Switchboard builders need a three-pole fuse switch disconnector for NH2 fuses. It isolates a 400 A feeder and protects it with three fuse links. An electrician opens or closes it by hand in one quick move, under load if need be, and changes a fuse without tools and without reaching live metal. It must be possible to secure it shut against an accidental pull. It must also show which fuse has blown and give the control room a volt-free signal, with no separate supply.

It bolts upright to a flat plate with M8 bolts. Bare copper cables arrive from above and below at 65 mm centres. The links follow IEC 60269-2: 150 mm over 6 × 25 mm blades, bodies up to 60 mm wide, and up to 34 W of heat each.

The maker moulds plastics and presses strip metal. Its largest press is 63 tonnes, and assembly is by hand at benches.

| Need | Target or limit |
|---|---|
| Rating | 400 A, 690 V AC, 50 Hz |
| Fault current, with its fuses | 80 kA |
| Impulse voltage | 8 kV |
| Own heat at 400 A, without links | 50 W at most |
| Hand force to open or close | 400 N at most |
| Push on the handle when shut | 400 N |
| Width × height × depth | 235 × 340 × 185 mm at most |
| Mass without links | 5 kg at most |
| Cables | 25 to 240 mm², up to 22 mm across, tightened to 14 N·m |
| Fixing | two bolts on a level line, 135 to 155 mm apart |
| Touch protection (IEC 60529) | IP40 from the front when shut, IP20 when open |
| Factory cost | 75 euros at most |
| Volume | 20,000 a year |

**Design reasoning**

**The fuses do the switching**

Each pole needs two fuse contacts and a break. A separate knife in line with a fixed fuse adds two more contacts, each about 20 mm long, and a gap between them. That is at least 40 mm more than the 306 mm I reach below, so it exceeds the 340 mm limit. It also adds two warm joints per pole. I therefore let the links move: they hang in a cover, and their blades enter six fixed fork contacts.

**Pull straight or swing**

Greased jaws press on each blade with 125 N a side, an estimate still to be tested. At friction 0.165, one blade slides with 2 × 0.165 × 125 = 41 N. Wedging open a mouth flared by 10° takes 2 × 125 × tan(10° + 9.4°) = 88 N.

A cover pushed straight in needs 6 × 88 = 528 N, over the limit. I hinge it at the lower end. From the pivot, the lower forks lie 49 mm away, the upper forks 167 mm and the grip 244 mm. The lower blades enter first, so closing peaks at 3 × (88 × 167 + 41 × 49) / 244 = 205 N. Opening takes 3 × 41 × (167 + 49) / 244 = 109 N.

The upper blades leave first and move more than three times as fast as the lower ones. The arc therefore forms at the top, and three arc chutes serve instead of six.

**Copper for 400 A**

Each fork is 3 mm copper strip, 20 mm wide, bent into a lyre. Its two arms give 120 mm², or 3.3 A/mm². A 30 × 5 mm bar carries the current on to the cable and keeps 122 mm² at its screw hole. If the 3 mm strip ran on as the bar, only 73 mm² would remain there, at 5.4 A/mm². So fork and bar are two pieces, ultrasonically welded and then silver-plated.

The cost aim rules out milling. A fork fills an envelope of about 40 cm³ but needs only 8 cm³ of strip. Copper loses spring force when warm, so a separate steel spring supplies most of the pressure and carries no current. In a fault, both jaws carry current the same way and are drawn together on the blade.

**Five millimetres between links**

Cables at 65 mm centres and bodies 60 mm wide leave 5 mm between links. For 8 kV I want 8 mm through air. The phase walls of base and cover therefore pass each other as lips, 1.2 and 1.5 mm thick, that overlap by 11.9 mm. The way round them exceeds 8 mm on the overlap alone.

**Fingers, arcs and air**

A hood covers each row of forks. Its blade slots are 7.5 mm wide and its louvres 4.5 mm, both too narrow for the 12 mm test finger. The corner of the largest link swings out to √(144.5² + 34²) − 108 = 40.4 mm from the middle, so the hoods' walls start at 42 mm and the forks at 49 mm.

The upper horns rise toward the terminal, so the blade leaves at their high corners, 2.2 mm under the first of five notched steel plates. Chambers in the upper hood turn the gas back under it, away from the hand. The links and the switch's own copper may give off about 140 W together. Air rises through the terminal covers' slots and the louvres.

**Clamping a bare cable**

An M12 screw at 14 N·m pulls with about 14 / (0.2 × 0.012) = 5.8 kN. It bears on a steel plate over the bar and draws a box frame forward with the cable inside, so the plastic carries none of this force. The box opens to 24.4 mm across.

The frame is sawn from an aluminium extrusion and tinned. Its 7.5 mm floor sees at most 181 MPa as a freely supported beam, below the yield of 6061-T6. Brass would add 190 g a frame, or 1.1 kg in all, and bring 4.2 kg to 5.3 kg. Steel would be too heavy as well, and a magnetic ring round one phase.

**Opening, locking and changing a fuse**

The hinge hooks turn on 12 mm pivots with a flat. At 60° the cover stops, and only near there do the hooks slip over the flat, so the cover lifts off. Each link hangs by its two grip lugs in bronze clips, and a catch holds the lower lug. A press on the catch's button lets the link slide 10.5 mm and come out.

A slider with a T-head locks under the upper hood after 6 mm of travel. A leaf spring clicks past a ridge halfway and so keeps it at either end.

**Watching the fuses**

A blown fuse has voltage across it, and the lug clips already touch both its ends. Putting the monitor on the cover's front keeps the sensing leads off the hinge. It brings the depth to 166 mm, inside the limit. Six leads run from the clips to a board with one red lamp per phase, a green lamp and a relay. There is no supply cable, so the board must live on the voltage these leads bring; that its circuit can, also with a fuse blown, is still to be shown. The relay is held in only while all is sound, so a dead monitor also reports a fault.

**Making it**

At 20,000 a year, moulds and progressive dies pay. The base, hoods, terminal covers, frame, carrier, catches and slider are flame-retardant PA6-GF30. The base includes its side walls and pivots, with slides forming the flanks, which saves two tools and their joints. Draft is 0.5°, and thick places are cored.

The window is polycarbonate and the monitor housing PC-ABS. Forks, bars, springs, clips and plates are pressed. The hardest to blank, the 4 mm steel pressure plate, takes about 2 × (30 + 52) × 4 mm × 400 MPa = 262 kN, or 27 of the press's 63 tonnes. Clamp screws are cold headed and thread-rolled. The other screws and the washers are bought. One thread size, 3.5 mm, holds hoods, covers, catches and carrier, which suits hand assembly.

**Order of assembly**

1. Run each clamp screw into its box and upset its end there. Weld bar to fork, then add spring, pressure plate and box.
2. Drop the six terminals into the base and fix each from behind with one M5 screw.
3. Insert the arc chutes, then fit hoods and terminal covers.
4. Fit clips, catches, slider spring and window to the carrier. Add slider and frame, and screw them together.
5. Screw on the monitor, plug in its leads, hook the cover on and test.

**Check against the brief**

- **400 A:** 3.3 A/mm² at the narrowest copper; temperature rise to be tested.
- **690 V and 8 kV:** missed on the monitor's board; the rest is to be tested. The lacquered board has only about half the 8 mm distance used elsewhere. Before release it must get at least 8 mm between phases and, against shock, reinforced insulation between them and the relay's signal contacts; whether it then still fits its housing has to be worked out. The model's board has neither yet.
- **Switching under load:** not shown; making and breaking 400 A at 690 V by hand must be tested to IEC 60947-3.
- **80 kA:** to be tested.
- **Own heat:** estimated at 42 W; to be tested.
- **Hand force:** to be tested. With jaws at 125 N it works out at 205 N greased, and 303 N at friction 0.3.
- **400 N push:** to be tested. Heels near the grip take about 19 MPa. The grip is a 165 mm beam. As an L with one lip it would see at least 41 MPa with rigid ends and 82 MPa with free ones. An L also bends sideways, which adds to both, so the margin would be thin for damp nylon, and the grip could break in the hand. A second lip along its free edge therefore makes it a U, 21.8 mm wide and 14 mm deep, with a section modulus of about 350 mm³. It sees 400 × 165 / (8 × 350) = 24 MPa with rigid ends and 47 MPa with free ones, and a push on its middle no longer bends it sideways.
- **Size:** met, 209.4 × 306 × 166 mm.
- **Mass:** met, 4.2 kg calculated.
- **Cables:** met, 24.4 mm across at 65 mm centres. Shut, the box leaves a groove of (1 + 15) / 2 × 2.5 = 20 mm² under the bar, so it also grips 25 mm². At 14 N·m its floor stays below yield, as worked out above.
- **Fixing:** met. Slots 28 × 9 mm, centred 146 mm apart, let each bolt shift 8 mm either way and still leave room for a socket.
- **Touch protection:** to be tested. The side and end vents are only IP20.
- **Cost:** not costed. Forks bent from strip and side walls moulded in one with the base serve it.

Two more weak points stay open until the switchboard builders answer. The window has no test holes, so measuring at a fuse means opening the switch: do they need holes? The monitor also reports an open cover as a fault: can the control room live with that, or must a position switch tell the two apart?

design.py (build123d, millimetres) builds the pieces and their assembly, and ends with product, the parts list, where each made piece names the folder of its shop programs. Its other words: bodies: what moves as one, the first standing still; joins: how the copies of a body hold; joints: a tree, each at 0 in the pose drawn; after: joints that move first; holds_by: the pair that keeps a setting, or hand, or load; lifts_off: kept on by its weight, or free to be pulled out; stops: copies that meet at the end of a range; couples: gears, screws, belts and cables; followers: pushed along until they touch; order: each copy with the way it comes from, and how far; show: about six seconds of the product at work; stands: false if it is held, hung or bolted down; mounted: what a wall, door or bench holds; prop: only held or worked on; bends: pressed aside as the other moves; limbs: a latch, tab or flap that bends as part of its piece; yearly: how many are made in a year; spec: the ratings, loads, sizes and flows of such a product; turn: leaves its place by turning; tools: tool points with their payload; harnesses: wires and cables with their ends, holds and runs, cut to length. Part 1 of 2:

FILE: design.py
"""Three-pole NH2 fuse switch disconnector, 400 A, 690 V, with electronic fuse monitor."""
from math import cos, radians, sin, sqrt

from build123d import *


# Pieces lie on their backs: x across the poles, y along them from the fuses' middle, z out from the mounting plate.
# A pair of numbers is a span, from and to.
HALF, MID = 104.7, 138  # half the width; height of the fuses' middle
WALL, THIN, DRAFT, PLAY = 2.5, 2, 0.5, 0.3
PITCH = 65
POLES, PHASE = (-PITCH, 0, PITCH), PITCH / 2
PILOT, CLEAR, BOSS, GRIP = 2.8, 3.9, 7.5, 12  # for 3.5 tapping screws

# NH2 link, IEC 60269-2: the largest body, and lugs of the nominal 62 inside and 68 outside
BLADE_T, BLADE_END, BLADE_Z = 6, 75, (54, 79)
LINK_HALF, LINK_END, LINK_Z, LINK_DROP = 30, 37.5, (39, 100), 1  # it hangs 1 low, as its upper end swings out further
LUG_Y, LUG_Z, LUG_NECK, LUG_HEAD = (31, 34), (BLADE_Z[0] + 48, BLADE_Z[0] + 58), 6, 20
LUG_SEAT, THICKEST_LUG = -LUG_Y[1] - LINK_DROP, 4

# Base
END, FLANK, RIM, LEDGE, FLOOR, SEAT = 128, 103.4, 88, 85.5, 27, 32
BACK = FLOOR - WALL
NOTCH_Y, NOTCH_Z = 125, 67
CHANNELS = ((-PHASE + 1, PHASE - 1), (PHASE + 1, 91))
BAY_X, BAY_Y, SIDE_X = 100.3, 45, (92.7, 101)
PIER_HALF, PIER_Y, PIT_Y, GATE_HALF = 20.6, (70, 111.5), (85.5, 117.2), 16.5
CELLS_Y = ((72.3, 83), (85.5, 108.3))
FIX_PITCH, FIX_D, FIX_SLOT, SLOT_X, HOLE_X, WELL_Z = 25, 9, 28, 73, 81, 12.5  # M8 bolts, 25 apart as on NH2 bases
SOCKET_R = 9.5  # room for a 13 mm socket
TOWER_X, TOWER_WALLS = (22, 34), (-4, 22, 36, 48, 59)
BACK_RIB_X, DRILL_MARKS = 17, [(7, 100), (71, 100)]
BACK_BOSSES = {10: [(0, 0), (PHASE, -55), (-PHASE, 55)], 3.4: [(-PHASE, 18), (-PHASE, 30), (0, 28), (0, -26), (PHASE, -30)]}  # by bore
WAIST_HALF, WAIST_Y, WAIST_AT, WAIST_R = 16, (88, 115), (12.5, 103), 8
VENT_END, VENT_GAP, SEAM_Z, BAND_Z = 42, 14, 15.6, 20
PORTHOLE_Y, PORTHOLE_Z, SLIT_Y, LATCH_WINDOW = (96, 105, 114.5), 70, (117.5, 122), ((83, 88), (81.5, 84.5))
CURVED_SLOT, FLANK_HOLES = ((82, 77), (80.5, 63), (85, 47)), [(107, 64, 4.5), (117, 64, 2.5), (0, 62, 2.5)]
VENTS = ((75, 2, 0), (69, 2, 0), (64.5, 2, VENT_GAP), (60, 2, VENT_GAP), (53, 3.5, 0), (45.5, 3.5, 0), (38, 3.5, 0), (31.5, 2.5, 0))
RINGS = ((107, 26, 10), (83, 34, 8), (50, 41, 7))
PIVOT, PIN_D, PIN_FLAT, PIN_WALL, OPEN, LIFT_OFF = (-108, 73), 12, 2, 102, 60, 43
HOOK_SLOT, HOOK_DEPTH = (-77, -BAY_Y + 1), 52
BASE_LAP, CARRIER_LAP, LAP_END, LAP_TOP = (PHASE - 1, PHASE + 0.2), (PHASE + 0.6, PHASE + 2.1), 45, 98

# Contacts and clamps. A run is lengths in turn with (angle, inner radius) bends, outward from the middle of a strip.
# NH2 base, IEC 60269-2; the forks stand 98 apart instead of 80, so that the largest link swings in past finger-proof hoods.
COPPER, FORK_Y, FORK_PILOT = 3, (49, 69), 4
TAIL_T, TAIL_HALF, TAIL_END, TAIL_Z, BOLT_Y, CLAMP_Y = 5, 15, 117, SEAT + COPPER, 72, 101
BEND_R, LEAN, SHORT, JAW, FLARE, HORN, SLANT = 3, 45, 7, 7.2, 10, 5, 15
ARM = (TAIL_HALF - BLADE_T / 2 - COPPER - BEND_R + (2 * BEND_R + COPPER) * cos(radians(LEAN))) / sin(radians(LEAN))
FORK_RUN = [TAIL_HALF, (90, BEND_R), SHORT, (LEAN, BEND_R), ARM, (-LEAN, BEND_R), JAW]
JAW_TOP = COPPER + BEND_R + SHORT + (2 * BEND_R + COPPER) * sin(radians(LEAN)) + ARM * cos(radians(LEAN)) + JAW
FORK_FREE = 0.5  # degrees: the empty jaws stand 4.5 apart; each presses on the greased blade with 125 N, most of it from the spring
SPRING_T, SPRING_Y, SPRING_R, TIP_R, SPRING_LEAN, SPRING_FLARE, SPRING_FREE = 1.5, (52, 66), 6.2, 6, 43, 25, 8
LEG = (TAIL_HALF - BLADE_T / 2 - COPPER - TIP_R - SPRING_T + (SPRING_R + TIP_R + SPRING_T) * cos(radians(SPRING_LEAN))) / sin(radians(SPRING_LEAN))
SPRING_RUN = [TAIL_HALF, (90, SPRING_R), SHORT, (SPRING_LEAN, SPRING_R), LEG, (-SPRING_LEAN - SPRING_FLARE, TIP_R), 1.8]
SPRING_Z = SEAT + COPPER + BEND_R - SPRING_R - SPRING_T
STEEL, PLATE_Y, PLATE_R, PLATE_Z = 4, (64, 116), 3, TAIL_Z + TAIL_T
BOLT_M, BOLT_CLEAR, BOLT_SEAT, BOLT_CUP, WASHER_D, WASHER_T = 5, 5.5, 27.4, 19.4, 15, 1.2  # 13 MPa under the washer at 2 N m
CLAMP_M, CLAMP_PITCH, CLAMP_SCREW, CLAMP_KEY, KEY_DEPTH, FOOT_D, FOOT_T, STUB_D = 12, 1.75, 43, 6, 8, 15, 1.5, 9.5
CAGE_LENGTH, CAGE_HALF, CAGE_WALL, CAGE_FLOOR, CAGE_THREAD, VEE_HALF, VEE_DEPTH = 30, 19.5, 4, 7.5, 17, 8, 2.5
CAGE_ROOF, SCREW_TOP = PLATE_Z + STEEL + FOOT_T - WALL, PLATE_Z + STEEL + CLAMP_SCREW
CAGE_TOP, CAGE_LIFT = CAGE_ROOF + CAGE_THREAD, TAIL_Z - WALL - CAGE_FLOOR - VEE_DEPTH  # 25 to 240 mm2: it shuts to 20 mm2 and opens to 24.4 across

# Arc chutes and hoods
CHUTE_Y, CHEEK_X, CHUTE_LEG, CHUTE_TOP, DUCT_END = (62, 82), (17, 19.3), 7, 99.5, 89
ARC_T, ARC_LEVELS, ARC_R = 1.5, [82 + 3.5 * k for k in range(5)], 0.8  # astride the blade, right over the horns' high corners
ARC_HALF = [(0, 79), (4.5, 77.8), (6.5, CHUTE_Y[0] + 0.1), (CHEEK_X[0] - 0.2, CHUTE_Y[0] + 0.1), (CHEEK_X[0] - 0.2, CHUTE_Y[1])]
ARC_OUTLINE = ARC_HALF + [(-x, y) for x, y in ARC_HALF[:0:-1]]
HOOD_HALF, HOOD_Y, HOOD_WALL, BLADE_SLOT, SLOT_END = 90.6, (42, 124.5), 2.3, 7.5, 82.5  # IP2X: the test finger of IEC 60529 stops short of the forks
LOUVRE_W, LOUVRE_LEVELS, APRON_Y = 4.5, range(32, 82, 7), (103.5, 118.5)
HOOD_SCREW, TOP_SCREW, LOW_SCREW = (PHASE, 99), (77, 120.5), (PHASE, 76.6)

# Terminal covers, drawn with y out from the plate and z away from the base's end
TOP_HEIGHT, LOW_HEIGHT, LEVEL, STEP, SHOULDER = 36, 6, 70, 5, 90.5
TOP_SEAT, LOW_SEAT, PANEL = 91, 91.5, 2.2
TOP_COVER = (TOP_HEIGHT, 100.5, TOP_HEIGHT - 9, TOP_SCREW, TOP_SEAT)  # height, half width and top of the panel, its screw and seat
LOW_COVER = (LOW_HEIGHT, 91.5, LOW_HEIGHT - STEP, LOW_SCREW, LOW_SEAT)
BREAK_SLOTS = {15: ((4, 29), (33, 43), (46, 58)), 19.5: ((8, 16), (20, 28), (35, 43), (46, 53), (62, 66)), 24: ((4, 29), (35, 50), (57, 66))}
BREAK_LINES, BREAK_ARCS, BREAK_W = (9, 13, 17, 21, 25, 35, 40), (46, 53, 60), 1.6
BREAK_HALF, BREAK_CROSS, BREAK_ARCH, BREAK_DEPTH, PLATE_REAR, TONGUE_X = 12, 31, (23.8, 49.5, 65.5), 1.4, 5, (45, 60)
EYES, EYE_Y, EYE_R = (-95, 38, 95), 29, 4

# Cover frame
FRAME_Y, FRAME_Z, RAIL_X, GRIP_X, FOOT_Z, FOOT_R = (-93, 148), 94, 82.5, 65, 120.5, 4
BOW_R, BOW_Y, CROWN, CROWN_X, CROWN_R = 3600, 122, 126.5, 97, 55
BAR_Y, BAR_Z, BAR_ROOT = (74, 92.5), 124, 102
HANDLE_Y, HANDLE_Z, HANDLE_WALL, HANDLE_LIP, COMB_PITCH, COMB_TEETH = 126, (113, 127), 3, 4.4, 4.5, 28
GROOVES, CLEATS, STOP_Y = ((99, -90), (104, -90), (109, -90), (114, -90), (119, -10)), (-22, 120), (60, 95)
CLEAT_POCKETS = (((-3.5, 3.5), (97, 102)), ((-3.5, 3.5), (114, 119)), ((-3.5, -1), (104, 112)), ((1, 3.5), (104, 112)))
HANDLE_NOTCH = ((128, 132), (121, 124))
HOOK_X, HUB_R, JAW_END, THROAT_R, NECK_R = (93.8, 99.4), 12.1, -10.5, 38, 60
MOUTH_FLARE, HEEL_X, HEEL_Y = 4, (91.5, 98.5), 109
FRAME_SCREWS = [(x, y) for x in (-94.5, 94.5) for y in (-41, 62)]
LOCK_X, LOCK_Y, LOCK_TRAVEL = (39.5, 53.5), (79.5, 85.5), 6
STEM_X, STEM_Y, SLIDER_X, SLIDER_Z = (23.5, 29.5), (86, 89.5), (19, 57), (118.5, BAR_Z - WALL)
TEE_Y, TEE_Z, LOCK_PLAY = (82.7, 92.8), (LEDGE - 1.5, LEDGE - 5.5), 0.6
LEAF_T, LEAF_W, LEAF_AT, LEAF_ANGLE, LEAF_R, LEAF_FREE, CLICK = 0.3, 4, (38, 81.5), 16, 2, 5, 0.6
LEAF_RUN = [LEAF_T, (LEAF_ANGLE, LEAF_R), 13.15]

# Fuse carrier, clips and window
DECK, DECK_HALF, DECK_Y, FLANGE_Z = (112.5, 114.5), 89.5, (-86.5, 85.5), (103.5, 106.5)
SIGHT_Y, BAND_Y, TABS_X, TAB_Y, RIB_Z = (-21, 17), (-52, 49.6), (12, 46, 70), 57, LINK_Z[1] + 1
# The seats take lugs of 59.5 to 64.5 inside and 65.5 to 70.5 outside, with heads 18 to 25 wide; only the lower one locates the link.
CLIP_T, CLIP_R, CLIP_HALF, CLIP_LENGTH, CLIP_SLOT, CLIP_FLANGE, LINK_SLIDE = 0.8, 1.6, 13.1, 13, 4.2, 3, 10.5
CLIPS_Y, CLIP_Z, BRIDGE_T = (23, LUG_SEAT - CLIP_SLOT), LUG_Z[0] - CLIP_T, 4.2
SPADE_W, SPADE_X, SPADE_Y, SPADE_SLOT = 2.8, CLIP_HALF + 1.5 * CLIP_T + 2 * CLIP_R + CLIP_FLANGE, 11, 1.2  # tab 2.8 x 0.8, IEC 61210
CLIP_RUN = [CLIP_HALF - CLIP_R, (90, CLIP_R), DECK[1] - LUG_Z[0] - 2 * CLIP_R, (-90, CLIP_R), CLIP_FLANGE, (-90, CLIP_R), 8]
FEELER_X, FEELER_R = (3.5, 6), 3 * CLIP_T
FEELER_RUN = [0.4, (90, FEELER_R), LUG_Z[1] - LUG_Z[0] - 2 * FEELER_R, (90, FEELER_R), 9.6, (-60, FEELER_R), 1.5]
FEELER_FREE = 5  # degrees: the lug lifts the feeler by 1, against 5 N
CATCH_ROOT, CATCH_FOOT, CATCH_Z, CATCH_T, CATCH_HOOK, CATCH_LIFT, PRONG_X = -65, -79, 110.3, 1.7, 2, 3.5, (6.4, 9.4)
CATCH_SCREW, CATCH_BOSS, DETENT = -73.5, 101, (24, 82)
CATCH_FACE, CATCH_TIP, POCKET_END = LUG_SEAT + THICKEST_LUG + PLAY, CLIPS_Y[1] + CLIP_LENGTH - PLAY, -14
RELEASE_HALF, RELEASE_Y, RELEASE_Z = 12.5, (-55, -46), 97
PANE_FOOT, PANE_Z, BRIM_Z, PAD_Z = -89, 124, 116.3, 119.5
LEAD_X, LEAD_Y, LEAD_SLOT, LEAD_LENGTHS = (-38, 27, 38), (24.5, -37.5), (9, 4.5), ((55, 70, 60), (110, 115, 105))

# Monitor
BOX_HALF, BOX_Y, BOX_Z, BOX_DROP = 43, (-45, 35.5), 166, 5
PORT_X, PORT_HALF, PORT_END, PORT_Z, LINTEL_Z = -7.5, 7, -51, (144, 157), 153.1
LAMPS, LAMP_D = [(7 + 8 * k, -39) for k in range(4)], 3
BOARD_HALF, BOARD_Y, BOARD_Z, BOARD_T, BOARD_HOLE = 40.5, (-42.5, 31.5), 143.4, 1.6, 3.2  # the housing's walls locate it
BOARD_SCREWS, BOARD_RESTS = [(-24, -15), (24, -15)], [(-13.5, 12), (13.5, 12), (2, -34)]
COLUMNS, LEAD_PADS = (-27, 0, 27), ((-5.5, 29.2), (5.5, 29.2))

ADD, CUT, KEEP = Mode.ADD, Mode.SUBTRACT, Mode.INTERSECT


def about(half, middle=0):
    return middle - half, middle + half


def pair(x, y):
    return [(-x, y), (x, y)]


def patch(xs, ys, mode=ADD):
    """A rectangle in the open sketch."""
    with Locations((sum(xs) / 2, sum(ys) / 2)):
        Rectangle(abs(xs[1] - xs[0]), abs(ys[1] - ys[0]), mode=mode)


def draw_out(sketch, zs, mode=ADD, draft=DRAFT):
    """Extrudes a sketch from one level to another; it narrows on the way by the draft."""
    way = Vector(0, 0, zs[1] - zs[0])
    solids = [Solid.extrude(Pos(Z=zs[0]) * face, way) for face in sketch.faces()]
    if draft:
        solids = [s.draft(s.faces().sort_by(Axis.Z)[1:-1], Plane((0, 0, zs[0]), z_dir=way), draft) for s in solids]
    add(solids, mode=mode)


def block(xs, ys, zs, mode=ADD, r=0, draft=DRAFT):
    with BuildSketch() as plan:
        patch(xs, ys)
        if r:
            fillet(plan.vertices(), r)
    draw_out(plan.sketch, zs, mode, draft)


def rounds(points, d, zs, mode=ADD, draft=DRAFT):
    with BuildSketch() as plan, Locations(points):
        Circle(d / 2)
    draw_out(plan.sketch, zs, mode, draft)


def holes(points, d, zs):
    rounds(points, d, zs, CUT, 0)


def symmetric(plane):
    split(bisect_by=plane)
    mirror(about=plane)


def strip(runs, t, ys):
    """A bent strip that lies on z = 0, with one run toward +x and one toward -x."""
    with BuildSketch(Plane.XZ.offset(-ys[1])) as section:
        for side, run in zip((1, -1), runs):
            with BuildLine():
                last = Line((0, t / 2), (side * run[0], t / 2))
                for (angle, r), length in zip(run[1::2], run[2::2]):
                    last = JernArc(last @ 1, last % 1, r + t / 2, side * angle)
                    last = Line(last @ 1, last @ 1 + (last % 1) * length)
            trace(line_width=t)
    extrude(section.sketch, ys[1] - ys[0], dir=(0, -1, 0))


def hinge_window():
    """The opening in the flank over a pivot, in y and z."""
    with BuildSketch() as window:
        with BuildLine():
            edge = Polyline((PORTHOLE_Y[1], LEDGE), (PORTHOLE_Y[2], LEDGE), (PORTHOLE_Y[2], PORTHOLE_Z), (PORTHOLE_Y[0], PORTHOLE_Z))
            RadiusArc(edge @ 1, edge @ 0, 20)
        make_face()
    return window.sketch


def flank_openings():
    """Vents, curved slots and holes of one flank, in y and z."""
    with BuildSketch() as openings:
        for z, width, start in VENTS:
            patch((start, VENT_END), about(width / 2, z))
        patch(about(4.5, DETENT[0]), about(2, DETENT[1]))
        add(hinge_window())
        patch(SLIT_Y, (PORTHOLE_Z, LEDGE))
        patch(*LATCH_WINDOW)
        SlotArc(Edge.make_three_point_arc(*CURVED_SLOT), 5)
        for y, z, d in FLANK_HOLES + [(y, z, d / 2 - 0.5) for y, z, d in RINGS]:
            with Locations((y, z)):
                Circle(d / 2)
        mirror(about=Plane.YZ)
    return openings.sketch


def bolt_wells(grow):
    """The two wells in the floor that take the heads of the fixing bolts."""
    room = SOCKET_R + grow
    with BuildSketch() as wells:
        for s in (1, -1):
            patch((s * (53 - grow), s * (HOLE_X + room)), (-s * room, s * (FIX_PITCH + room)))
            patch(about(room, s * HOLE_X), (-s * (FIX_PITCH + room), 0))
        fillet(wells.vertices().filter_by(lambda v: abs(v.X) < HOLE_X), 6)
    return wells.sketch


def fixing_slots(grow):
    with BuildSketch() as slots:
        for s in (1, -1):
            with Locations((s * SLOT_X, 0), (s * SLOT_X, s * FIX_PITCH)):
                SlotOverall(FIX_SLOT + 2 * grow, FIX_D + 2 * grow)
            with Locations((s * HOLE_X, -s * FIX_PITCH)):
                Circle(FIX_D / 2 + grow)
    return slots.sketch


def phase_lap(xs, end, zs):
    # The phase walls of base and carrier pass each other with bevelled lips: 14 round them from one link's end plate to the next
    with BuildPart() as lip:
        block(xs, about(end), zs)
        chamfer(lip.edges().filter_by(Axis.Y).filter_by_position(Axis.Z, *about(1, zs[1])), PLAY)
    return lip.part


def make_base():
    lap = phase_lap(BASE_LAP, LAP_END, (LEDGE, LAP_TOP))
    with BuildPart() as base:
        block(about(FLANK), about(END), (0, RIM))
        with BuildSketch(Plane.YZ.offset(HALF)):  # raised border and rings on the flank
            patch((0, END - 0.7), (0, RIM))
            patch((-1, NOTCH_Y - 1.5), (BAND_Z, LEDGE), CUT)
            for y, z, d in RINGS:
                with Locations((y, z)):
                    Circle(d / 2)
            patch(about(1.2, RINGS[1][0]), (BAND_Z, RINGS[1][1]))
        extrude(amount=-WALL)
        block((HALF - 0.8, HALF), (0, END), about(0.6, SEAM_Z), CUT, draft=0)
        block((FLANK - 1, HALF), (VENT_GAP, VENT_END), about(1.7, FLOOR), CUT, draft=0)
        block(about(HALF + 1), (NOTCH_Y - 0.2, END + 1), (RIM, NOTCH_Z), CUT)
        # Front: channels, fuse bay and clamp pits between hollow piers
        block(about(CHANNELS[1][1] + 0.1), about(END), (RIM, LEDGE), CUT)
        block((PITCH, BAY_X), about(BAY_Y), (RIM, FLOOR), CUT)
        for x, channel in zip(POLES[1:], CHANNELS):
            block(channel, about(PIER_Y[0]), (LEDGE, FLOOR), CUT)
            block(about(PIER_HALF, x), (FORK_Y[0], PIT_Y[1]), (LEDGE, FLOOR), CUT)
            block(about(PIER_HALF - 0.6, x), (PIT_Y[0], PIT_Y[1] - 0.6), (FLOOR, WALL), CUT)
            block(about(GATE_HALF, x), (CLAMP_Y, END), (LEDGE, WALL), CUT)
            block(channel, (PIT_Y[1] + WALL, END + 2), (LEDGE, WALL), CUT)
            for ys in ((FORK_Y[0], SPRING_Y[0] - PLAY), (SPRING_Y[1] + PLAY, FORK_Y[1])):
                block(about(TAIL_HALF + 1, x), ys, (FLOOR, SEAT))
            block(about(TAIL_HALF + 1, x), (CHUTE_Y[1] + PLAY, PIT_Y[0] - 0.5), (FLOOR, TAIL_Z))
            block(about(BOLT_CUP / 2 + 1, x), about(BOLT_CUP / 2 + 1, BOLT_Y), (FLOOR, BOLT_SEAT + WALL))
            block(about(6.5, x), (BOLT_Y - 1.5, BOLT_Y + 6.5), (FLOOR, TAIL_Z), r=2)
            for side in about(TAIL_HALF + PLAY + 1.5, x):  # nibs that locate bar, pressure plate and the chute's feet
                for y in (CHUTE_Y[1] - CHUTE_LEG - 1.5, CHUTE_Y[1] + 1.5):
                    block(about(1.5, side), about(1.3, y), (FLOOR, PLATE_Z + STEEL))
        for xs in ((PIER_HALF + THIN, PHASE - 1), (PHASE + 1, PITCH - PIER_HALF - THIN)):
            block(xs, (PIER_Y[1], END), (LEDGE, WALL), CUT)
        block((PITCH, CHANNELS[1][1] - THIN), (PIN_WALL, PIT_Y[1]), (LEDGE, FLOOR), CUT)  # a double wall behind the pivot
        # Back: hollow under the floor, cores of piers and flanks
        block(about(SIDE_X[0] - WALL), about(CELLS_Y[0][1]), (0, BACK), CUT)
        cell = PHASE - PIER_HALF - THIN + 0.3
        block(about(cell, PHASE), CELLS_Y[0], (0, LEDGE - WALL), CUT)
        for xs in ((PHASE - cell, PHASE - 0.6), (PHASE + 0.6, PHASE + cell)):  # one rib between plain cells
            block(xs, CELLS_Y[1], (0, LEDGE - WALL), CUT)
        rounds([HOOD_SCREW, LOW_SCREW], BOSS, (LEDGE - WALL, LEDGE - GRIP - THIN))
        rounds([HOOD_SCREW, LOW_SCREW], PILOT, (LEDGE, LEDGE - GRIP), CUT)
        block(SIDE_X, about(BAY_Y), (0, BACK), CUT)
        block(SIDE_X, (BAY_Y + THIN, END - WALL), (0, NOTCH_Z - WALL), CUT)
        block(SIDE_X, (BAY_Y + THIN, NOTCH_Y - THIN), (0, LEDGE), CUT)
        for end, z in ((PIN_WALL - THIN, LEDGE - WALL), (PIT_Y[1], BACK)):
            block((PITCH + PHASE - cell, SIDE_X[1]), (CELLS_Y[0][0], end), (0, z), CUT)
        with BuildSketch():  # waisted mouths of the cores, label seats and drill marks, left shallow
            for x in (PHASE, PHASE + PITCH):
                patch((x - WAIST_HALF, min(x + WAIST_HALF, SIDE_X[0] + 1)), WAIST_Y)
            with Locations([(side, WAIST_AT[1]) for x in POLES[1:] for side in about(WAIST_AT[0], x)]):
                Circle(WAIST_R, mode=CUT)
            patch(about(8.5, PHASE), (CELLS_Y[1][1] - 1, END), CUT)
            patch(about(7, PHASE), (WAIST_Y[1] - 4, WAIST_Y[1] + 1))
            patch(about(1, PHASE), CELLS_Y[1], CUT)
            with Locations(DRILL_MARKS):
                Rectangle(4.5, 1.6)
                Rectangle(1.6, 4.5)
        extrude(amount=1, mode=CUT)
        bolts = [(x, BOLT_Y) for x in POLES[1:]]
        rounds(bolts, BOLT_CUP, (BACK, BACK - 5))
        rounds(bolts, WASHER_D + 0.8, (BACK - 5, BOLT_SEAT), CUT)
        holes(bolts, BOLT_CLEAR, (BACK, TAIL_Z))
        symmetric(Plane.ZX)
        add(lap)
        block((HALF - WALL, HALF), (BAY_Y, BAY_Y + WALL), (BAND_Z, LEDGE), draft=0)  # rib over the vents
        extrude(Plane.YZ.offset(HALF) * flank_openings(), HALF - BAY_X + 1, dir=(-1, 0, 0), mode=CUT)
        symmetric(Plane.YZ)
        # Fixing wells on their feet; towers, ribs and bosses of the back
        draw_out(bolt_wells(WALL), (BACK, WELL_Z - WALL))
        draw_out(fixing_slots(THIN), (WELL_Z - WALL, 0))
        draw_out(bolt_wells(0), (FLOOR, WELL_Z), CUT)
        draw_out(fixing_slots(0), (0, WELL_Z), CUT)
        for s in (1, -1):
            block([s * x for x in TOWER_X], (s * (TOWER_WALLS[0] - 1), s * (TOWER_WALLS[-1] + 1)), (BACK, 0))
            for a, b in zip(TOWER_WALLS, TOWER_WALLS[1:]):
                block(about(4.2, s * sum(TOWER_X) / 2), (s * (a + 0.8), s * (b - 0.8)), (0, BACK), CUT)
            block(about(1, s * BACK_RIB_X), about(CELLS_Y[0][1] + 1), (BACK, 4))
        for d, points in BACK_BOSSES.items():
            rounds(points, d + 3.6, (BACK, BACK - 5))
            rounds(points, d, (BACK - 5, BACK), CUT)
        # Pivots with a flat; slots that the hinge hooks enter, thickened where the open cover stops
        for s in (1, -1):
            block((s * (SIDE_X[0] - 0.5), s * (BAY_X + 1)), (HOOK_SLOT[0] - 9, HOOK_SLOT[0]), (RIM, RIM + THIN))
            block((s * (SIDE_X[0] + 0.8), s * (SIDE_X[1] - 0.8)), HOOK_SLOT, (LEDGE, RIM), CUT, draft=0)
            block((s * SIDE_X[0], s * (BAY_X - 0.4)), (-BAY_Y - 3, HOOK_SLOT[1]), (RIM, HOOK_DEPTH), CUT)
            block((s * (BAY_X + 0.1), s * (HALF - WALL - PLAY)), (FRAME_Y[0] + 6, PIER_Y[1]), (RIM, FRAME_Z + 1))  # lip that the frame overlaps
            with BuildSketch(Plane.YZ.offset(s * SIDE_X[0])), Locations(PIVOT):
                Circle(PIN_D / 2)
                patch(about(PIN_D), (-PIN_FLAT, PIN_D), KEEP)
                with Locations((0, 1.6)):
                    Circle(1.5, mode=CUT)
            extrude(amount=s * 6.5)
        # Pocket for the lock's head
        block(about(cell + 0.5, PHASE), (TEE_Y[0] - 1 - THIN, TEE_Y[1] + 1 + THIN), (LEDGE - WALL, TEE_Z[1] - 1 - THIN))
        block((STEM_X[0] - LOCK_PLAY, PITCH - STEM_X[0] + LOCK_PLAY), (TEE_Y[0] - 1, TEE_Y[1] + 1), (LEDGE, TEE_Z[1] - 1), CUT)
    return base.part


def make_contact():
    # Lyre fork, drawn spread by the blade. Its horns rise toward the terminal, so that the blade leaves last under the arc plates
    middle = sum(FORK_Y) / 2
    top = Plane(Pos(0, middle, JAW_TOP) * Rot(X=SLANT))
    with BuildPart() as contact:
        strip([[*FORK_RUN[:-1], 2 * JAW]] * 2, COPPER, FORK_Y)
        split(bisect_by=top, keep=Keep.BOTTOM)
        with BuildSketch(Plane(top.origin, top.x_dir, -top.y_dir)):
            with BuildLine():
                arc = JernArc(((BLADE_T + COPPER) / 2, 0), (0, 1), BEND_R + COPPER / 2, -FLARE)
                Line(arc @ 1, arc @ 1 + (arc % 1) * HORN)
            trace(line_width=COPPER)
            mirror(about=Plane.YZ)
        extrude(amount=TAIL_HALF, both=True)
        block(about(PHASE), FORK_Y, (0, RIM), KEEP, draft=0)
        holes([(0, middle)], FORK_PILOT, (0, COPPER))
    return contact.part


def make_terminal_bar():
    with BuildPart() as bar:  # 150 mm2, and 122 at the screw; its end is welded ultrasonically into the fork
        block(about(TAIL_HALF), (FORK_Y[0], TAIL_END), (0, TAIL_T), draft=0)
        holes([(0, BOLT_Y)], BOLT_CLEAR, (0, TAIL_T))
    return bar.part


def make_contact_spring():
    with BuildPart() as spring:
        strip([SPRING_RUN] * 2, SPRING_T, SPRING_Y)  # omega spring, its ends seated in the fork's waist
    return spring.part


def cage_section():
    roof, crest, ridge = CAGE_ROOF, CLAMP_M - 2, CAGE_FLOOR + VEE_DEPTH
    with BuildSketch() as vee:  # two ridges centre the conductor under the screw
        Polygon((0.5, CAGE_FLOOR), (VEE_HALF + 4.5, CAGE_FLOOR), (VEE_HALF + 2, ridge), (VEE_HALF - 0.5, ridge), align=None)
        mirror(about=Plane.YZ)
    with BuildSketch() as window:
        patch(about(CAGE_HALF - CAGE_WALL), (CAGE_FLOOR, roof))
        fillet(window.vertices(), 2)
        add(vee.sketch, mode=CUT)
    with BuildSketch() as section:
        Polygon((-CAGE_HALF, 0), (CAGE_HALF, 0), (CAGE_HALF, roof + 6), (crest, CAGE_TOP), (-crest, CAGE_TOP), (-CAGE_HALF, roof + 6), align=None)
        fillet(section.vertices(), 4)
        add(window.sketch, mode=CUT)
    return section.sketch


def make_clamp_frame():
    # Rising box, extruded: folded steel would yield under the screw's 6 kN and be a magnetic ring round 400 A
    section = cage_section()
    with BuildPart() as cage:
        extrude(Plane.XZ * section, CAGE_LENGTH / 2, both=True)
        holes([(0, 0)], CLAMP_M, (CAGE_ROOF, CAGE_TOP))
    return cage.part


def make_pressure_plate():
    with BuildPart() as plate:  # takes the clamp screw's tip and is the contact screw's nut
        block(about(TAIL_HALF), PLATE_Y, (0, STEEL), r=PLATE_R, draft=0)
        holes([(0, BOLT_Y)], BOLT_M, (0, STEEL))
    return plate.part


def make_arc_plate():
    with BuildPart() as plate:  # notched splitter plate
        with BuildSketch() as plan:
            Polygon(ARC_OUTLINE, align=None)
            fillet(plan.vertices(), ARC_R)
        extrude(amount=ARC_T)
    return plate.part


def make_arc_holder():
    # Lies on its vented wall: y out from the mounting plate, z toward the fork. The hood shuts the plates into its grooves
    depth = CHUTE_Y[1] - CHUTE_Y[0]
    with BuildPart() as holder:
        block(about(CHEEK_X[1]), (ARC_LEVELS[0] - 5, CHUTE_TOP), (0, -THIN))
        block(CHEEK_X, (FLOOR, CHUTE_TOP), (0, CHUTE_LEG))
        block((CHEEK_X[0] - THIN, CHEEK_X[1]), (ARC_LEVELS[0] - WALL, CHUTE_TOP), (0, depth))
        for z in ARC_LEVELS:
            block((0, CHEEK_X[0] + 0.1), about(ARC_T / 2 + 0.28, z + ARC_T / 2 + 0.1), (depth, 0), CUT)
            block((THIN, CHEEK_X[0] - 3), (z - 1.6, z - 0.2), (0, -THIN), CUT, draft=0)
        symmetric(Plane.YZ)
    return holder.part


def louvres():
    """Cooling air rises through these, from the lower terminal past the link to the upper one."""
    with BuildPart() as openings:
        with BuildSketch(Plane.XZ.offset(-HOOD_Y[0] - HOOD_WALL)):
            for x, (left, right) in zip(POLES[1:], CHANNELS):
                for z in LOUVRE_LEVELS:
                    patch((left + 4, x - 7), about(LOUVRE_W / 2, z))
                    patch((x + 7, right - 4), about(LOUVRE_W / 2, z))
            mirror(about=Plane.YZ)
        extrude(amount=HOOD_WALL + 1)
    return openings.part


def hood_half():
    """A hood keeps fingers from one row of forks and guides the clamp screws."""
    block(about(HOOD_HALF), HOOD_Y, (LEDGE, RIM))
    block((BASE_LAP[0] - PLAY, BASE_LAP[1] + PLAY), (0, LAP_END + PLAY), (RIM, LEDGE), CUT)  # notch for the phase wall's lip
    for x, (left, right) in zip(POLES[1:], CHANNELS):  # louvred wall, collar round the blade, and ribs astride the phase walls
        block((left + 0.4, right - 0.4), (HOOD_Y[0], HOOD_Y[0] + HOOD_WALL), (LEDGE, FLOOR + PLAY))
        for side in about(BLADE_SLOT / 2 + 0.7, x):
            block(about(1.5, side), (HOOD_Y[0] + 1, FORK_Y[0] - 1.5), (LEDGE, BLADE_Z[0]))
        for rib in (left + 1.3, right - 1.3):
            block(about(0.9, rib), (HOOD_Y[0], PIER_Y[0] - 0.5), (LEDGE, LEDGE - 10))
        rounds([(x, CLAMP_Y)], CLAMP_M + 4.6, (RIM, RIM + WALL), draft=30)
        rounds([(x, CLAMP_Y)], CLAMP_M + 0.7, (LEDGE, SCREW_TOP + 0.8), CUT)
        rounds([(x, CLAMP_Y)], CLAMP_KEY + 1.5, (TOP_SEAT, LEDGE), CUT)
    add(louvres(), mode=CUT)


def blade_slots(mode):
    for x in POLES:
        block(about(BLADE_SLOT / 2, x), (HOOD_Y[0] - 2, SLOT_END + PLAY), (CHUTE_TOP + 3, BLADE_Z[0] - 2), mode)
        block(about(BLADE_SLOT / 2 + 1, x), (HOOD_Y[0] - 2, CHUTE_Y[0] - 3), (RIM, RIM - 1.3), mode, draft=45)


def make_upper_hood():
    half, front, roof = CHEEK_X[1] + PLAY, CHUTE_Y[0] - PLAY, CHUTE_TOP + PLAY
    with BuildPart() as hood:
        block((0, HOOD_HALF - 0.1), APRON_Y, (RIM, RIM + WALL))  # plain band behind the grip, level with the key holes' rims
        hood_half()
        for left, right in CHANNELS:
            block((left + 1, right - WALL), (APRON_Y[0] + WALL, APRON_Y[1] - WALL), (LEDGE, RIM), CUT)
        for x in POLES[1:]:  # chambers over the chutes turn the gas back under the hood, away from the hand
            block(about(half + THIN, x), (front - THIN, DUCT_END + THIN), (RIM, roof + THIN))
            block(about(half, x), (front, DUCT_END), (LEDGE, roof), CUT)
            for side in about(CHEEK_X[0] - 1, x):
                block(about(3, side), (front - THIN, front), (LEDGE, ARC_LEVELS[0] - 1))
        rounds([TOP_SCREW], BOSS, (LEDGE, LEDGE - 8))
        rounds([TOP_SCREW], BOSS, (RIM, TOP_SEAT - 0.05))
        rounds([TOP_SCREW], PILOT, (TOP_SEAT, TOP_SEAT - GRIP), CUT)
        holes([HOOD_SCREW, LOW_SCREW], CLEAR, (LEDGE, RIM))
        blade_slots(CUT)
        symmetric(Plane.YZ)
        with BuildSketch(Plane.XY.offset(LEDGE)):  # the lock's keyhole, between two screws
            for ys, travel in ((TEE_Y, 0), (STEM_Y, LOCK_TRAVEL)):
                patch((STEM_X[0] - LOCK_PLAY, STEM_X[1] + travel + LOCK_PLAY), (ys[0] - LOCK_PLAY - 0.2, ys[1] + LOCK_PLAY))
        extrude(amount=WALL, mode=CUT)
    return hood.part


def make_lower_hood():
    with BuildPart() as hood:
        hood_half()
        rounds([LOW_SCREW], BOSS + 1, (RIM, LOW_SEAT - 0.05))
        holes([HOOD_SCREW, LOW_SCREW], CLEAR, (LEDGE, LOW_SEAT))
        blade_slots(CUT)
        symmetric(Plane.YZ)
    return hood.part


def blade_notches(screw, tip, mode):
    if screw[1] < SLOT_END:  # the long panel clears the blades
        for x in POLES:
            block(about(BLADE_SLOT / 2 + 1, x), (RIM, FRAME_Z + 1), (tip, SLOT_END + 5 - END), mode)


def terminal_cover(height, half, panel_top, screw, seat):
    """End plate with three break-out fields, and a front panel that two screws hold."""
    foot, step, tip = NOTCH_Y - END, height - STEP, screw[1] - END - 5
    with BuildPart() as cover:
        block(about(HALF), (0.5, LEVEL), (0, height))
        block(about(HALF), (NOTCH_Z + PLAY, SHOULDER), (foot, step))
        block(about(half), (RIM + 0.2, seat + PANEL), (tip, panel_top))
        block(about(HALF - WALL), (-1, RIM + 0.3), (foot, step - WALL), CUT)
        block(about(half - PANEL), (LEDGE, seat), (tip, min(panel_top, step) - WALL), CUT)
        block(about(half + 1), (LEDGE, seat), (tip, foot), CUT)
        for xs in (about(PHASE - 4), (PHASE + 4, HALF - WALL)):
            block(xs, (-1, LEVEL - WALL - PLAY), (foot, height - WALL), CUT)
        if step > WALL:  # phase partitions
            block(about(1.2, PHASE), (PLATE_REAR + 0.5, SHOULDER - 1), (step - WALL, 0.2))
        else:
            block(about(5, PHASE), (-1, NOTCH_Z + PLAY), (foot, 0.2), CUT)
        block(about(1.7, PHASE), (8, LEVEL + 1), (height, max(step, WALL)), CUT)
        block(about(HALF - WALL - 0.5), (-1, PLATE_REAR), (height, foot), CUT)
        block(TONGUE_X, (LEDGE - WALL - 0.1, LEDGE - 0.1), (step - WALL, foot - 5))  # tongue under the hood
        with BuildSketch(Plane.XY.offset(height)):
            for x in POLES[1:]:
                for dx, spans in BREAK_SLOTS.items():
                    for side in about(dx, x):
                        for ys in spans:
                            patch(about(BREAK_W / 2, side), ys)
        extrude(amount=-WALL, mode=CUT)
        with BuildSketch(Plane.XY.offset(height)):  # thin webs along which the fields break
            for x in POLES[1:]:
                for y in BREAK_LINES:
                    patch(about(BREAK_HALF, x), about(BREAK_W / 2, y))
                patch(about(26, x), about(0.6, BREAK_CROSS))
                for dx, ends, crest in [BREAK_ARCH, *[(BREAK_HALF - 0.5, y - 2, y) for y in BREAK_ARCS]]:
                    SlotArc(Edge.make_three_point_arc((x - dx, ends), (x, crest), (x + dx, ends)), BREAK_W)
        extrude(amount=-BREAK_DEPTH, mode=CUT)
        with BuildSketch(Plane.XY.offset(step)):
            with Locations([(x, LEVEL) for x in POLES[1:]]):
                RectangleRounded(54, 26, 4)
                RectangleRounded(51.6, 23.6, 2.8, mode=CUT)
            patch(about(HALF), (0, LEVEL + 0.5), CUT)
            patch(about(1.2, PHASE), (LEVEL + 3, LEVEL + 11))
        extrude(amount=-1.2, mode=CUT)
        with BuildSketch(Plane.XZ.offset(-RIM)), Locations((screw[0], screw[1] - END)):
            Circle(CLEAR / 2)
        extrude(amount=-7, mode=CUT)
        blade_notches(screw, tip, CUT)
        symmetric(Plane.YZ)
        for x in EYES:  # half-round lugs
            with Locations(Plane.YZ * Pos(EYE_Y, height, x)):
                Cylinder(EYE_R, THIN, 180, align=(Align.CENTER, Align.MIN, Align.CENTER))
    return cover.part


def make_upper_cover():
    return terminal_cover(*TOP_COVER)


def make_lower_cover():
    return terminal_cover(*LOW_COVER)


def bow(section):
    """Trims the open part to a section in x and z, swept along the cover's long curve."""
    axis = Axis((0, BOW_Y, CROWN - BOW_R), (1, 0, 0))
    revolve((Plane.XZ.offset(-BOW_Y) * section).rotate(axis, -1).faces(), axis, 5, mode=KEEP)


def frame_body(inset):
    """The right rail, corner, crossbar and handle end as one body; inset by a wall, it is their hollow."""
    zs, top = (FRAME_Z, CROWN + 1), FRAME_Y[1] - inset
    with BuildSketch() as crown:
        with Locations((CROWN_X, CROWN - CROWN_R)):
            Circle(CROWN_R - inset)
    with BuildPart() as body:
        block((RAIL_X + inset, HALF - inset), (FRAME_Y[0] + inset, top), zs)
        block((GRIP_X + inset, HALF - inset), (BAR_Y[1] - 6, top), zs)
        bow(crown.sketch)
        with BuildSketch(Plane.YZ):  # the rail's foot slopes and rounds into its face
            with BuildLine():
                foot, front = FRAME_Y[0] + inset, FOOT_Z - inset
                edge = FilletPolyline((foot, FRAME_Z + 1), (PANE_FOOT - 0.5 + inset, front), (foot + 12, front + 1.5), radius=FOOT_R - inset)
                Polyline(edge @ 1, (foot - 1, CROWN), edge @ 0)
            make_face()
        extrude(amount=HALF, mode=CUT)
        with BuildSketch(Plane.YZ):
            low = BAR_Y[0] + inset
            Polygon((low - 0.3, FRAME_Z), (BAR_ROOT - inset, FRAME_Z), (BAR_Y[1] - 0.7 * inset, BAR_Z - inset), (low, BAR_Z - inset), align=None)
        extrude(amount=RAIL_X + 0.5 + inset)
        if inset:
            block((GRIP_X + inset, CROWN_X - inset), (HANDLE_Y + inset, top), (FRAME_Z, HANDLE_Z[1] - HANDLE_WALL))
            block((GRIP_X, HEEL_X[1] + 1), about(WALL / 2, HEEL_Y), (CROWN, FRAME_Z), CUT)  # cross rib
        else:
            block((-1, HALF - 1.5), (HANDLE_Y, top - 0.2), HANDLE_Z)
    return body.part


def swung(y, z):
    """Where a point lies with the cover shut, if it lies at y, z from the pivot with the cover open."""
    return Vector(PIVOT) + Vector(y, z).rotate(Axis.Z, -OPEN)


def hook_slab():
    block(HOOK_X, (-END, HOOK_SLOT[1]), (FOOT_Z + 0.5, PIVOT[1] - NECK_R))


def hinge_hook():
    # Wide open, its lip stops under the base's rim; only near there does its flared mouth slip over the pivot's flat
    y, z = PIVOT
    rim, low, high = LEDGE - z, -PIN_FLAT - PLAY, (PIN_D + PLAY) / 2
    with BuildPart() as hook:
        hook_slab()
        with BuildSketch(Plane.YZ) as side:
            with BuildLine():
                lip = Polyline(swung(sqrt(THROAT_R**2 - rim**2), rim), swung(25, rim), swung(0, HUB_R - 0.3), swung(JAW_END, 0),
                               swung(JAW_END, -8.5), swung(6, -18.5), swung(sqrt(NECK_R**2 - 18.5**2), -18.5))
                back = RadiusArc(lip @ 1, (y + NECK_R, z - 1), -NECK_R)
                root = Polyline(back @ 1, (y + NECK_R + 0.5, FOOT_Z + 0.5), (PANE_FOOT + 1, BRIM_Z + 2), (FRAME_Y[0] + 1, FRAME_Z),
                                (y + sqrt(THROAT_R**2 - (FRAME_Z - z) ** 2), FRAME_Z))
                RadiusArc(root @ 1, lip @ 0, THROAT_R)
            make_face()
            fillet(side.vertices().sort_by_distance(lip @ 0)[0], 3.5)
            with Locations(Location(PIVOT, -OPEN)):
                Circle(HUB_R)
                Circle(high, mode=CUT)
                Polygon((0, low), (0, high), (-2, high), (JAW_END - 2, high + MOUTH_FLARE), (JAW_END - 2, low - MOUTH_FLARE), (-high - 0.5, low),
                        align=None, mode=CUT)
                patch((-2 * HUB_R, JAW_END), about(HUB_R), CUT)
        extrude(amount=HALF, mode=KEEP)
    return hook.part


def carrier_room(mode):
    block(about(DECK_HALF + 1), (DECK_Y[0] - 0.5, BAR_Y[0] + 4), (FRAME_Z, BRIM_Z), mode)


def make_frame():
    inside = HANDLE_Z[1] - HANDLE_WALL
    body, hollow, hook = frame_body(0), frame_body(WALL), hinge_hook()
    with BuildPart() as frame:
        add(body)
        add(hollow, mode=CUT)
        carrier_room(CUT)
        block(about(GRIP_X + 0.6), (HANDLE_Y, FRAME_Y[1] + 1), (FRAME_Z, HANDLE_Z[0]), CUT)
        block(about(GRIP_X + 0.6), (HANDLE_Y + HANDLE_LIP, FRAME_Y[1] - 0.2 - HANDLE_LIP), (FRAME_Z, inside), CUT)  # a lip along each edge: the grip is a U
        with BuildSketch(mode=Mode.PRIVATE) as comb, Locations((0, HANDLE_Y + 1)), GridLocations(COMB_PITCH, 0, COMB_TEETH, 1):
            Rectangle(THIN, FRAME_Y[1] - HANDLE_Y - 1.4, align=(Align.CENTER, Align.MIN))
        draw_out(comb.sketch, (inside, HANDLE_Z[0] + 3))
        block((0, GRIP_X + WALL - 0.1), (BAR_ROOT - THIN, CLAMP_Y + 4.5), (FRAME_Z, TOP_SEAT + 0.5))  # lip over the clamp screws' key holes
        add(hook)
        block((HALF - WALL, HALF), STOP_Y, (FRAME_Z, RIM))  # lands on the base when shut
        block(HEEL_X, about(0.9, HEEL_Y), (FRAME_Z, RIM))  # so does the cross rib's heel, close under the grip
        for x, y in FRAME_SCREWS[2:]:  # bosses for the carrier
            root = CROWN - THIN - (BOW_Y - y) ** 2 / (2 * BOW_R)
            rounds([(x, y)], BOSS, (root, FLANGE_Z[1]))
            rounds([(x, y)], PILOT, (FLANGE_Z[1], root), CUT)
        with BuildSketch(Plane.YZ.offset(HALF)):  # grooves, and two pocketed cleats
            for z, start in GROOVES:
                patch((start, FRAME_Y[1]), about(0.8, z))
            for y in CLEATS:
                patch(about(6, y), (FRAME_Z, CROWN), CUT)
                for (low, high), zs in CLEAT_POCKETS:
                    patch((y + low, y + high), zs)
            patch(*HANDLE_NOTCH)
        extrude(amount=-1, mode=CUT)
        symmetric(Plane.YZ)
        block(LOCK_X, LOCK_Y, (SLIDER_Z[1], BAR_Z), CUT, r=1, draft=0)
    return frame.part


def make_slider():
    """Its T-head slides under the upper hood's keyhole and locks the cover shut."""
    with BuildPart() as slider:
        block(SLIDER_X, (BAR_Y[0] + WALL + 0.2, STEM_Y[1] + 0.9), SLIDER_Z)
        knob = (LOCK_X[0], LOCK_X[1] - LOCK_TRAVEL)
        block(knob, (LOCK_Y[0] + 0.2, LOCK_Y[1] - 0.2), (SLIDER_Z[1], BAR_Z - 1), r=1)
        block((knob[1] - 3, knob[1] - 1), (LOCK_Y[0] + 0.5, LOCK_Y[1] - 0.5), (BAR_Z - 1, BAR_Z + 1))
        with BuildSketch() as stem, Locations((sum(STEM_X) / 2, sum(STEM_Y) / 2)):  # stem and head
            Trapezoid(STEM_Y[1] - STEM_Y[0], STEM_X[1] - STEM_X[0], 89, rotation=90)
        draw_out(stem.sketch, (SLIDER_Z[0], TEE_Z[0]))
        block((STEM_X[0], STEM_X[1] - 0.35), TEE_Y, TEE_Z)
        ridge = about(0.9, LEAF_AT[0] - LOCK_TRAVEL / 2)  # clicks over the spring's crest
        block(ridge, about(LEAF_W / 2, LEAF_AT[1]), (SLIDER_Z[0], SLIDER_Z[0] - CLICK), draft=50)
    return slider.part


def make_slider_spring():
    with BuildPart() as leaf:
        strip([LEAF_RUN] * 2, LEAF_T, about(LEAF_W / 2))  # detent bow behind the slider
    return leaf.part


def detent_tongue():
    # Its nose clicks into a slot of the base's flank and holds the empty cover shut
    x, (y, z) = BAY_X - PLAY, DETENT
    with BuildPart() as tongue:
        block(about(4, x), about(4, y), (FLANGE_Z[0], z - 3))
        with BuildSketch(Plane.XZ.offset(-y)):
            Polygon((x - 0.3, FLANGE_Z[0]), (x - 2.6, FLANGE_Z[0]), (x - 1.8, z - 3), (x - 0.5, z - 3), (x + 0.9, z - 0.3), (x + 0.9, z + 1), (x, z + 2.1), align=None)
        extrude(amount=5, both=True, mode=KEEP)
    return tongue.part


def lead_slots(zs):
    with BuildSketch() as slots, Locations([(x, y) for x in LEAD_X for y in LEAD_Y]):
        SlotOverall(*LEAD_SLOT, rotation=90)
    draw_out(slots.sketch, zs, CUT, 0)

def make_carrier():
    back, seat, tongue = DECK[0], CLIP_HALF + CLIP_T + 0.2, detent_tongue()
    lap = phase_lap(CARRIER_LAP, HOOD_Y[0] - 1, (back, LEDGE + 0.6))
    with BuildPart() as carrier:
        block(about(DECK_HALF), DECK_Y, (FLANGE_Z[0], DECK[1]))
        block((RAIL_X, BAY_X - 0.6), (PIVOT[0] + NECK_R + 1, 70), FLANGE_Z)
        block(about(DECK_HALF - THIN), (DECK_Y[0] + THIN, DECK_Y[1] - THIN), (FLANGE_Z[0], back), CUT)
        # Ribs: four across and the rims bear the links, two carry the phase walls on
        for y in (SIGHT_Y[1] + 1.1, SIGHT_Y[0] - 1.1):
            block(about(DECK_HALF - 1), about(1, y), (back, RIB_Z))
        stop = LINK_END - LINK_DROP + LINK_SLIDE
        for y, ys in ((stop + 1.2, (stop + 0.7, BAR_Y[0] - 8)), (CATCH_ROOT - 2, (CATCH_ROOT - 2.5, -HOOD_Y[0] - 0.5))):
            block(about(DECK_HALF - 1), about(1.2, y), (back, RIM + 1))
            block((DECK_HALF - WALL, DECK_HALF - 0.2), ys, (back, RIM + 1))
        block(about(1, PHASE), (DECK_Y[0] + 1, CATCH_ROOT - 2), (back, RIB_Z))
        block(about(1, PHASE), (CATCH_ROOT - 2, DECK_Y[1] - 1), (back, RIM + 4))
        block(about(THIN, PHASE), about(LAP_END + THIN), (RIM, LAP_TOP + THIN), CUT)
        block(CARRIER_LAP, (BAND_Y[0] + 0.1, stop + 1), (back, RIM + 1))
        add(lap)
        with BuildSketch(Plane.XY.offset(back)):  # sight openings
            for xs in (about(PHASE - 2.5), (PHASE + 9.5, RAIL_X + 3)):
                patch(xs, SIGHT_Y)
            for xs in (about(PHASE - 1.7), (PHASE + 1.7, RAIL_X + 3)):
                patch(xs, (BAND_Y[1], BAR_Y[0]))
                patch(xs, (CATCH_ROOT, BAND_Y[0]))
            for x in TABS_X:
                patch(about(7.5, x), (TAB_Y, BAR_Y[0]), CUT)
        extrude(amount=THIN, mode=CUT)
        for x in POLES[1:]:
            block(about(seat + THIN, x), (SIGHT_Y[0] - 1, POCKET_END + THIN), DECK)
            block(about(seat + 1, x), (POCKET_END, POCKET_END + THIN), (back, RIB_Z))
            for side in about(seat + 0.5, x):  # walls that guide the lugs' heads and carry the clips
                block(about(1.5, side), (BAND_Y[0] + 0.1, POCKET_END + THIN), (back, RIB_Z))
                block(about(1.5, side), (SIGHT_Y[1] + 1, stop + 1), (back, RIB_Z))
            block(about(CLIP_HALF - 0.1, x), (BAND_Y[0] - 1, LUG_SEAT), DECK[::-1], CUT)
            block(about(FEELER_X[1] + 1, x), (SIGHT_Y[1] + 2.15, LUG_Y[0]), DECK[::-1], CUT)
            for y in CLIPS_Y:  # seat of a clip; the nose of a bridge pushes the link home by its lug, and passes the clip's slot
                end = y + CLIP_LENGTH + 0.2
                block(about(seat + 1.3, x), (y - 0.2, end), (DECK[1], DECK[1] - 1), CUT)
                block(about(seat + 0.1, x), (y - 0.2, end), (DECK[1], RIB_Z), CUT)
                tab = about(SPADE_W / 2 + PLAY, y + SPADE_Y)
                for s in (1, -1):  # close slots hold both tabs, so that the link's pull cannot fold the clip
                    block(about(1.5, x + s * (SPADE_X - 0.5)), tab, (DECK[1], DECK[1] - 1.2), CUT)
                    block(about(SPADE_SLOT / 2, x + s * SPADE_X), tab, DECK[::-1], CUT)
                block(about(seat, x), (end + 0.1, end + 4.5), (DECK[1], back + BRIDGE_T))
                block(about(LUG_NECK / 2 - 0.1, x), (y + CLIP_SLOT + PLAY, end + 13), (back, back + BRIDGE_T))
            for side in about(CLIP_HALF - 2.2, x):
                block(about(2, side), (SIGHT_Y[0], POCKET_END - 0.1), DECK[::-1], CUT)
            block(about(CLIP_HALF + 0.1, x), about(1.5, SIGHT_Y[0] - 1.1), (RIB_Z, back), CUT)
            block(about(PRONG_X[1] + PLAY + THIN, x), (CATCH_FOOT - PLAY - THIN, CATCH_ROOT), (back, CATCH_Z - THIN))  # seat of the catch
            block(about(PRONG_X[1] + PLAY, x), (CATCH_FOOT - PLAY, CATCH_ROOT + 1), (DECK[1], CATCH_Z), CUT)
            rounds([(x, CATCH_SCREW)], BOSS + 4.4, (CATCH_Z - THIN, CATCH_BOSS - WALL))
            rounds([(x, CATCH_SCREW)], BOSS + 0.4, (CATCH_Z, CATCH_BOSS), CUT)
            holes([(x, CATCH_SCREW)], CLEAR, (CATCH_BOSS - WALL, CATCH_BOSS))
        add(tongue)
        holes(FRAME_SCREWS, CLEAR, FLANGE_Z)
        symmetric(Plane.YZ)
        lead_slots(DECK)
        block(about(15.5, LEAF_AT[0]), about(3.8, LEAF_AT[1]), (DECK[1], SLIDER_Z[0] - 0.2))  # pocket of the slider's spring
        block(about(13.9, LEAF_AT[0]), about(LEAF_W / 2 + 0.25, LEAF_AT[1]), (SLIDER_Z[0], DECK[1]), CUT)
    return carrier.part


def make_fuse_catch():
    """Foot, spring stem, release button, and two prongs whose hooks drop behind the lower lug, in line with the stem."""
    back, front = DECK
    with BuildPart() as catch:
        block(about(PRONG_X[1]), (CATCH_FOOT, CATCH_ROOT), (CATCH_Z, front), draft=0)
        block(about(5), (CATCH_ROOT, RELEASE_Y[0] + 1), (CATCH_Z, CATCH_Z + CATCH_T), draft=0)
        block(about(RELEASE_HALF), RELEASE_Y, (back, RELEASE_Z), r=1)
        block(about(RELEASE_HALF - THIN), (RELEASE_Y[0] + THIN, RELEASE_Y[1] - THIN), (back, RELEASE_Z + THIN), CUT)
        root, knee, hook = RELEASE_Y[1] - 1.8, LUG_SEAT - 1.5, back - CATCH_HOOK
        with BuildSketch(Plane.YZ.offset(PRONG_X[0])):
            Polygon((root, CATCH_Z), (knee, CATCH_Z), (knee, back), (CATCH_FACE, back), (CATCH_FACE, hook), (CATCH_FACE + 0.6, hook),
                    (CATCH_TIP, back + PLAY), (CATCH_TIP, front), (root, front), align=None)
        extrude(amount=PRONG_X[1] - PRONG_X[0])
        symmetric(Plane.YZ)
        rounds([(0, CATCH_SCREW)], BOSS, (CATCH_Z, CATCH_BOSS))
        rounds([(0, CATCH_SCREW)], PILOT, (CATCH_BOSS, CATCH_BOSS + GRIP), CUT)
    return catch.part


def make_lug_clip():
    """Carries an NH2 grip lug by its head; a feeler presses on the head and picks up its voltage."""
    with BuildPart() as feeler:
        strip([FEELER_RUN], CLIP_T, FEELER_X)
    with BuildPart() as clip:
        strip([CLIP_RUN] * 2, CLIP_T, (0, CLIP_LENGTH))
        with BuildSketch():  # each flange ends in a tab, so that the lead plugs on at the side toward the monitor
            patch((SPADE_X - CLIP_R - CLIP_T, PHASE), (0, CLIP_LENGTH))
            patch((0, PHASE), about(SPADE_W / 2, SPADE_Y), CUT)
            mirror(about=Plane.YZ)
        extrude(amount=RIM, mode=CUT)
        block(about(LUG_NECK / 2 + PLAY), (CLIP_SLOT, CLIP_LENGTH + 1), (0, CLIP_T), CUT, r=0.5, draft=0)
        add(feeler.part, rotation=(0, 0, -90))
    return clip.part


def pane_body(inset):
    with BuildSketch() as section:
        patch(about(HALF), (FRAME_Z, PANE_Z - inset))
    with BuildPart() as body:
        block(about(RAIL_X - 0.1 - inset), (PANE_FOOT + inset, BAR_Y[0] - 0.4 - inset), (DECK[1], CROWN))
        bow(section.sketch)
        block(about(BOX_HALF + PLAY + inset), (BOX_Y[0] - PLAY - inset, BOX_Y[1] + PLAY + inset), (CROWN, PAD_Z - inset), CUT, r=2)
    return body.part
